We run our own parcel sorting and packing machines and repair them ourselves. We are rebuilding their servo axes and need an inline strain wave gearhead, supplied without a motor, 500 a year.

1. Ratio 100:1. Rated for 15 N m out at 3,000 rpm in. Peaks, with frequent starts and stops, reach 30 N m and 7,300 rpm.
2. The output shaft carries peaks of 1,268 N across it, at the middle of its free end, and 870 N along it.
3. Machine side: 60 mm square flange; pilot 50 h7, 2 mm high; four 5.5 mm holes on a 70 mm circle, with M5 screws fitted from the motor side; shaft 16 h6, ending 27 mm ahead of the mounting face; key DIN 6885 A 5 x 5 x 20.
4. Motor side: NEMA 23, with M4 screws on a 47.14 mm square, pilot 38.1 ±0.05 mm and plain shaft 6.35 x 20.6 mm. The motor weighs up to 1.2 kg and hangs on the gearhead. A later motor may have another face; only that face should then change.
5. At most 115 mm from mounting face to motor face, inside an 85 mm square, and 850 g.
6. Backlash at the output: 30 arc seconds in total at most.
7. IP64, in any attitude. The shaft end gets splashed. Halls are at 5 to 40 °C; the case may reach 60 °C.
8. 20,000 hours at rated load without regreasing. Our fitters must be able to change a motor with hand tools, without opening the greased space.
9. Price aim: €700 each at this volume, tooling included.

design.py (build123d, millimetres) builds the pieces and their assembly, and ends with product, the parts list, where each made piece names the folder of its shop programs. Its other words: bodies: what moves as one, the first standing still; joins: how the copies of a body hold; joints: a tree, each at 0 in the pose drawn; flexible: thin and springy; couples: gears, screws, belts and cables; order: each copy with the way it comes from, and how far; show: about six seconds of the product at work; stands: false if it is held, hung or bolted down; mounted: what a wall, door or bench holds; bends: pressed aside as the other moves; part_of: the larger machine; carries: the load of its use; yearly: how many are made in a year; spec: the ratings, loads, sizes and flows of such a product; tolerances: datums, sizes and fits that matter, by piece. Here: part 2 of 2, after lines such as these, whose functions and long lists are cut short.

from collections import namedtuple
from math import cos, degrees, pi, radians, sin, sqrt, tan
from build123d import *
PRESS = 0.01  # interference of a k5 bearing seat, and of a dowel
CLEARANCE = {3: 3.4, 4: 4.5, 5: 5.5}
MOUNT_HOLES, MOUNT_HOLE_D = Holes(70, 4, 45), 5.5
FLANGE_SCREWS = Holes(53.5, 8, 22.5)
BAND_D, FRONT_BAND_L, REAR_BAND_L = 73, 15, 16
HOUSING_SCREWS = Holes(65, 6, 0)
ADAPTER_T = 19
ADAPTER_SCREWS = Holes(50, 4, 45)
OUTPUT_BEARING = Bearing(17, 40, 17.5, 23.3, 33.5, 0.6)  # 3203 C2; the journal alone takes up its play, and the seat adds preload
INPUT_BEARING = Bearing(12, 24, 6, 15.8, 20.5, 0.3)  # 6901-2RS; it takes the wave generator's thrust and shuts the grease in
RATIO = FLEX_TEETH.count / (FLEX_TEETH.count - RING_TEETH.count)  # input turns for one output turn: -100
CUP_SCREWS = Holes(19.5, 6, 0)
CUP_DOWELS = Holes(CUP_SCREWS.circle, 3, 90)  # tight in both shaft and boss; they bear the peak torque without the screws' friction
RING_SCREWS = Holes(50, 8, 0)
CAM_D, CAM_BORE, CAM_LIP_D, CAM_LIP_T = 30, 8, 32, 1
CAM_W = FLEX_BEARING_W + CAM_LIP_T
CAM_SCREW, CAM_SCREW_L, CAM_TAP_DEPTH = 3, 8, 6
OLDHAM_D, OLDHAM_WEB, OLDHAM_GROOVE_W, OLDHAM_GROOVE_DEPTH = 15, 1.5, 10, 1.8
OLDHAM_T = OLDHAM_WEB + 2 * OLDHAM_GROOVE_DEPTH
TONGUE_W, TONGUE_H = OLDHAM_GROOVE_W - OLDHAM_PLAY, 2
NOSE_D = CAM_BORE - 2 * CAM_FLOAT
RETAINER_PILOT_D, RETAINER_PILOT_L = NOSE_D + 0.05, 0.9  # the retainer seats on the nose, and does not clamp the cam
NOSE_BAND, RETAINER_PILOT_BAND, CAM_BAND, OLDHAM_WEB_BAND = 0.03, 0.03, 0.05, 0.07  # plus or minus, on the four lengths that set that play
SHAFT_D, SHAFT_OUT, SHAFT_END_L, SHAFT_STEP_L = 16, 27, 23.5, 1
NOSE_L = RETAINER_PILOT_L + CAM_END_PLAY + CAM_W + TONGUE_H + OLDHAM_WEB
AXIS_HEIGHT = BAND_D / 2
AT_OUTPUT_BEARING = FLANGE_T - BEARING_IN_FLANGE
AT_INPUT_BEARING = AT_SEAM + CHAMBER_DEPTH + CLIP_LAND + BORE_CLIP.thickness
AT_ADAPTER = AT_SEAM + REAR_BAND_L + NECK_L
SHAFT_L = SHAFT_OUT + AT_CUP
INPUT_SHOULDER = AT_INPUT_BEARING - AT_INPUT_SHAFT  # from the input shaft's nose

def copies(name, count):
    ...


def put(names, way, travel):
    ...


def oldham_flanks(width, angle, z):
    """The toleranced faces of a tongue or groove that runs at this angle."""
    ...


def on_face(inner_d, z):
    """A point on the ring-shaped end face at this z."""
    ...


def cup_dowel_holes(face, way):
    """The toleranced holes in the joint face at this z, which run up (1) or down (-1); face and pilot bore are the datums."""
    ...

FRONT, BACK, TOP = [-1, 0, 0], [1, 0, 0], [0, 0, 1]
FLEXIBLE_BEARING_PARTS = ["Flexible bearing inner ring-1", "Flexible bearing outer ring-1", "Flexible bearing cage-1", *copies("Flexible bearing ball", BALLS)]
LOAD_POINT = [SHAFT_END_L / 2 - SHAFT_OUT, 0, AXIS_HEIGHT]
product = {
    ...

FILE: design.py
    "joins": [
        ["Output bearing outer ring-1", "Housing-1", "press"], ["Output bearing inner ring-1", "Output shaft-1", "press"],
        ["Input bearing inner ring-1", "Input shaft-1", "press"],
        ["Flexible bearing inner ring-1", "Cam-1", "press"], ["Lip seal-1", "Output flange-1", "press"],
        ["Collar-1", "Input shaft-1", "clamp"],  # drawn fully tight only on the motor's shaft
        ["Bore circlip-1", "Rear housing-1", "snap"],  # sprung into its groove
        ["Output key-1", "Output shaft-1", "rests"],
        *[[dowel_name, "Housing-1", "press"] for dowel_name in copies("Dowel", 3)],
        *[[dowel_name, seat, "press"] for dowel_name in copies("Cup dowel", CUP_DOWELS.count) for seat in ("Output shaft-1", "Flexspline-1")],
        ["Dowel-4", "Rear housing-1", "press"], ["Collar pin-1", "Collar-1", "press"],
    ],
    "joints": [
        {"name": "output", "type": "hinge", "on": "frame", "moves": "output", "at": [AT_OUTPUT_BEARING + OUTPUT_BEARING.width / 2, 0, AXIS_HEIGHT], "axis": BACK},
        {"name": "input", "type": "hinge", "on": "frame", "moves": "input", "at": [AT_INPUT_BEARING + INPUT_BEARING.width / 2, 0, AXIS_HEIGHT], "axis": BACK},
    ],
    # The wave rolls the cup's 200 teeth round the fixed ring's 202: two teeth backward for each input turn.
    # The pair named is where the input drives the cup; the circular spline stands in the frame and takes the reaction.
    "couples": [{"follows": "output", "drive": "input", "ratio": 1 / RATIO, "between": ["Flexspline-1", "Flexible bearing outer ring-1"]}],
    "bends": [["Flexspline-1", "Flexible bearing outer ring-1"]],
    # Screws are class 12.9 and go in with threadlocker, at N m: flange 5, cup 4.8, spline 1.7, cam, housing and adapter 1.2.
    # The collar screw goes in dry, at 1.5, while the motor's screws are only snug, so that the motor centres on the hub.
    # The access plug and the collar pin take threadlocker too.
    # Anaerobic sealant covers the flange joint and the seam out to their edges, the adapter's recess, and the motor face when the motor is fitted.
    "order": [
        {"put": ["Housing-1"]},
        put("Dowel-1", FRONT, 10),
        put(["Dowel-2", "Dowel-3"], BACK, 15),
        put(["Output bearing inner ring-1", "Output bearing outer ring-1"], FRONT, 25),  # with retaining compound, into the warmed housing
        {"group": "output end", "steps": [
            {"put": ["Output shaft-1"]},  # it stands in a nest on its shoulder, which takes the presses' force
            put(copies("Cup dowel", CUP_DOWELS.count), BACK, 10),
            put("Flexspline-1", BACK, 10),  # degreased, and pressed over the dowels by its boss
            put("Clamp ring-1", BACK, 40),
            put(copies("Cup screw", CUP_SCREWS.count), BACK, 40),
        ]},
        put("@output end", BACK, 95),  # the ram bears on the clamp ring's middle, and a sleeve supports the bearing's inner ring
        put("Output shim-1", FRONT, 35),
        put("Output circlip-1", FRONT, 35),
        put("Flange O-ring-1", FRONT, 40),
        {"group": "flange", "steps": [{"put": ["Output flange-1"]}, put("Lip seal-1", FRONT, 10), put("Flange shim-1", BACK, 5)]},
        put("@flange", FRONT, 40),
        put(copies("Flange screw", FLANGE_SCREWS.count), FRONT, 25),
        put("Circular spline-1", BACK, 15),
        put(copies("Spline screw", RING_SCREWS.count), BACK, 20),
        put("Seam O-ring-1", BACK, 10),  # teeth, cup and bearings are greased now
        {"group": "wave generator", "steps": [{"put": ["Cam-1"]}, put(FLEXIBLE_BEARING_PARTS, FRONT, 10)]},
        {"group": "input end", "steps": [
            {"put": ["Rear housing-1"]},
            put("Dowel-4", BACK, 10),
            put("Input O-ring-1", FRONT, 20),
            put(["Input bearing inner ring-1", "Input bearing outer ring-1"], FRONT, 20),
            put("Bore circlip-1", FRONT, 15),
            put("Input shaft-1", FRONT, 40),
            put("Input shim-1", BACK, 25),
            put("Input circlip-1", BACK, 25),
            put("Oldham disc-1", FRONT, 15),  # the one paired with this shaft and cam, its marked side to the cam
            put("@wave generator", FRONT, 15),
            put("Cam retainer-1", FRONT, 5),
            put("Cam screw-1", FRONT, 10),
        ]},
        put("@input end", BACK, 20),  # the input is turned slowly while the wave generator springs the cup oval
        put(copies("Housing screw", HOUSING_SCREWS.count), BACK, 30),
        {"group": "collar", "steps": [{"put": ["Collar-1"]}, put("Collar screw-1", TOP, 20)]},
        put("@collar", BACK, 12),
        put("Collar pin-1", TOP, 10),
        put("Motor adapter-1", BACK, 20),
        put(copies("Adapter screw", ADAPTER_SCREWS.count), BACK, 25),
        put("Access plug-1", TOP, 16),
        put("Output key-1", TOP, 10),
    ],
    "tolerances": {
        "Oldham disc": {"datums": [on_face(CAM_BORE, OLDHAM_GROOVE_DEPTH)],
                        "features": oldham_flanks(OLDHAM_GROOVE_W, 90, OLDHAM_GROOVE_DEPTH / 2)
                        + oldham_flanks(OLDHAM_GROOVE_W, 0, OLDHAM_T - OLDHAM_GROOVE_DEPTH / 2)
                        + [{"at": on_face(CAM_BORE, OLDHAM_T - OLDHAM_GROOVE_DEPTH), "place": OLDHAM_WEB_BAND}]},
        "Cam": {"datums": [on_face(CAM_BORE, CAM_W + TONGUE_H)],
                "features": oldham_flanks(TONGUE_W, 90, CAM_W + TONGUE_H / 2) + [{"at": on_face(CAM_BORE, 0), "place": CAM_BAND}]},
        "Input shaft": {"datums": [on_face(CAM_SCREW, 0), [0, (INPUT_BEARING.bore + PRESS) / 2, INPUT_SHOULDER + INPUT_BEARING.width / 2]],
                        "features": oldham_flanks(TONGUE_W, 0, NOSE_L + TONGUE_H / 2) + [{"at": on_face(NOSE_D, NOSE_L), "place": NOSE_BAND}]},
        "Cam retainer": {"datums": [on_face(CLEARANCE[CAM_SCREW], -RETAINER_PILOT_L), [0, RETAINER_PILOT_D / 2, -RETAINER_PILOT_L / 2]],
                         "features": [{"at": on_face(RETAINER_PILOT_D, 0), "place": RETAINER_PILOT_BAND}]},
        "Output shaft": cup_dowel_holes(SHAFT_L, -1),
        "Flexspline": cup_dowel_holes(0, 1),
    },
    "show": [{"move": {"input": 720}, "seconds": 2, "steady": True}, {"move": {"input": -360 * RATIO}, "seconds": 2.5}, {"move": {"input": -180 * RATIO}, "seconds": 1.5}],
    "carries": [{"on": ["Output shaft-1"], "newtons": 1268}, {"on": ["Output shaft-1"], "newtons": 870, "way": BACK}],
    "stands": False,
    "mounted": ["Output flange-1"],
    "part_of": "servo axis of a robot or machine",
    "spec": {
        "grams": 680,
        "size": [SHAFT_OUT + AT_ADAPTER + ADAPTER_T, BAND_D, BAND_D],
        "ip": 64,
        "mates": [["Output flange-1", f"PCD {MOUNT_HOLES.circle}"], ["Motor adapter-1", "NEMA 23"]],
        "loads": [{"joint": "output", "newton_metres": 30}, {"on": "Output shaft-1", "newtons": 1268, "way": [0, 0, -1], "at": LOAD_POINT}],  # the peaks
    },
}
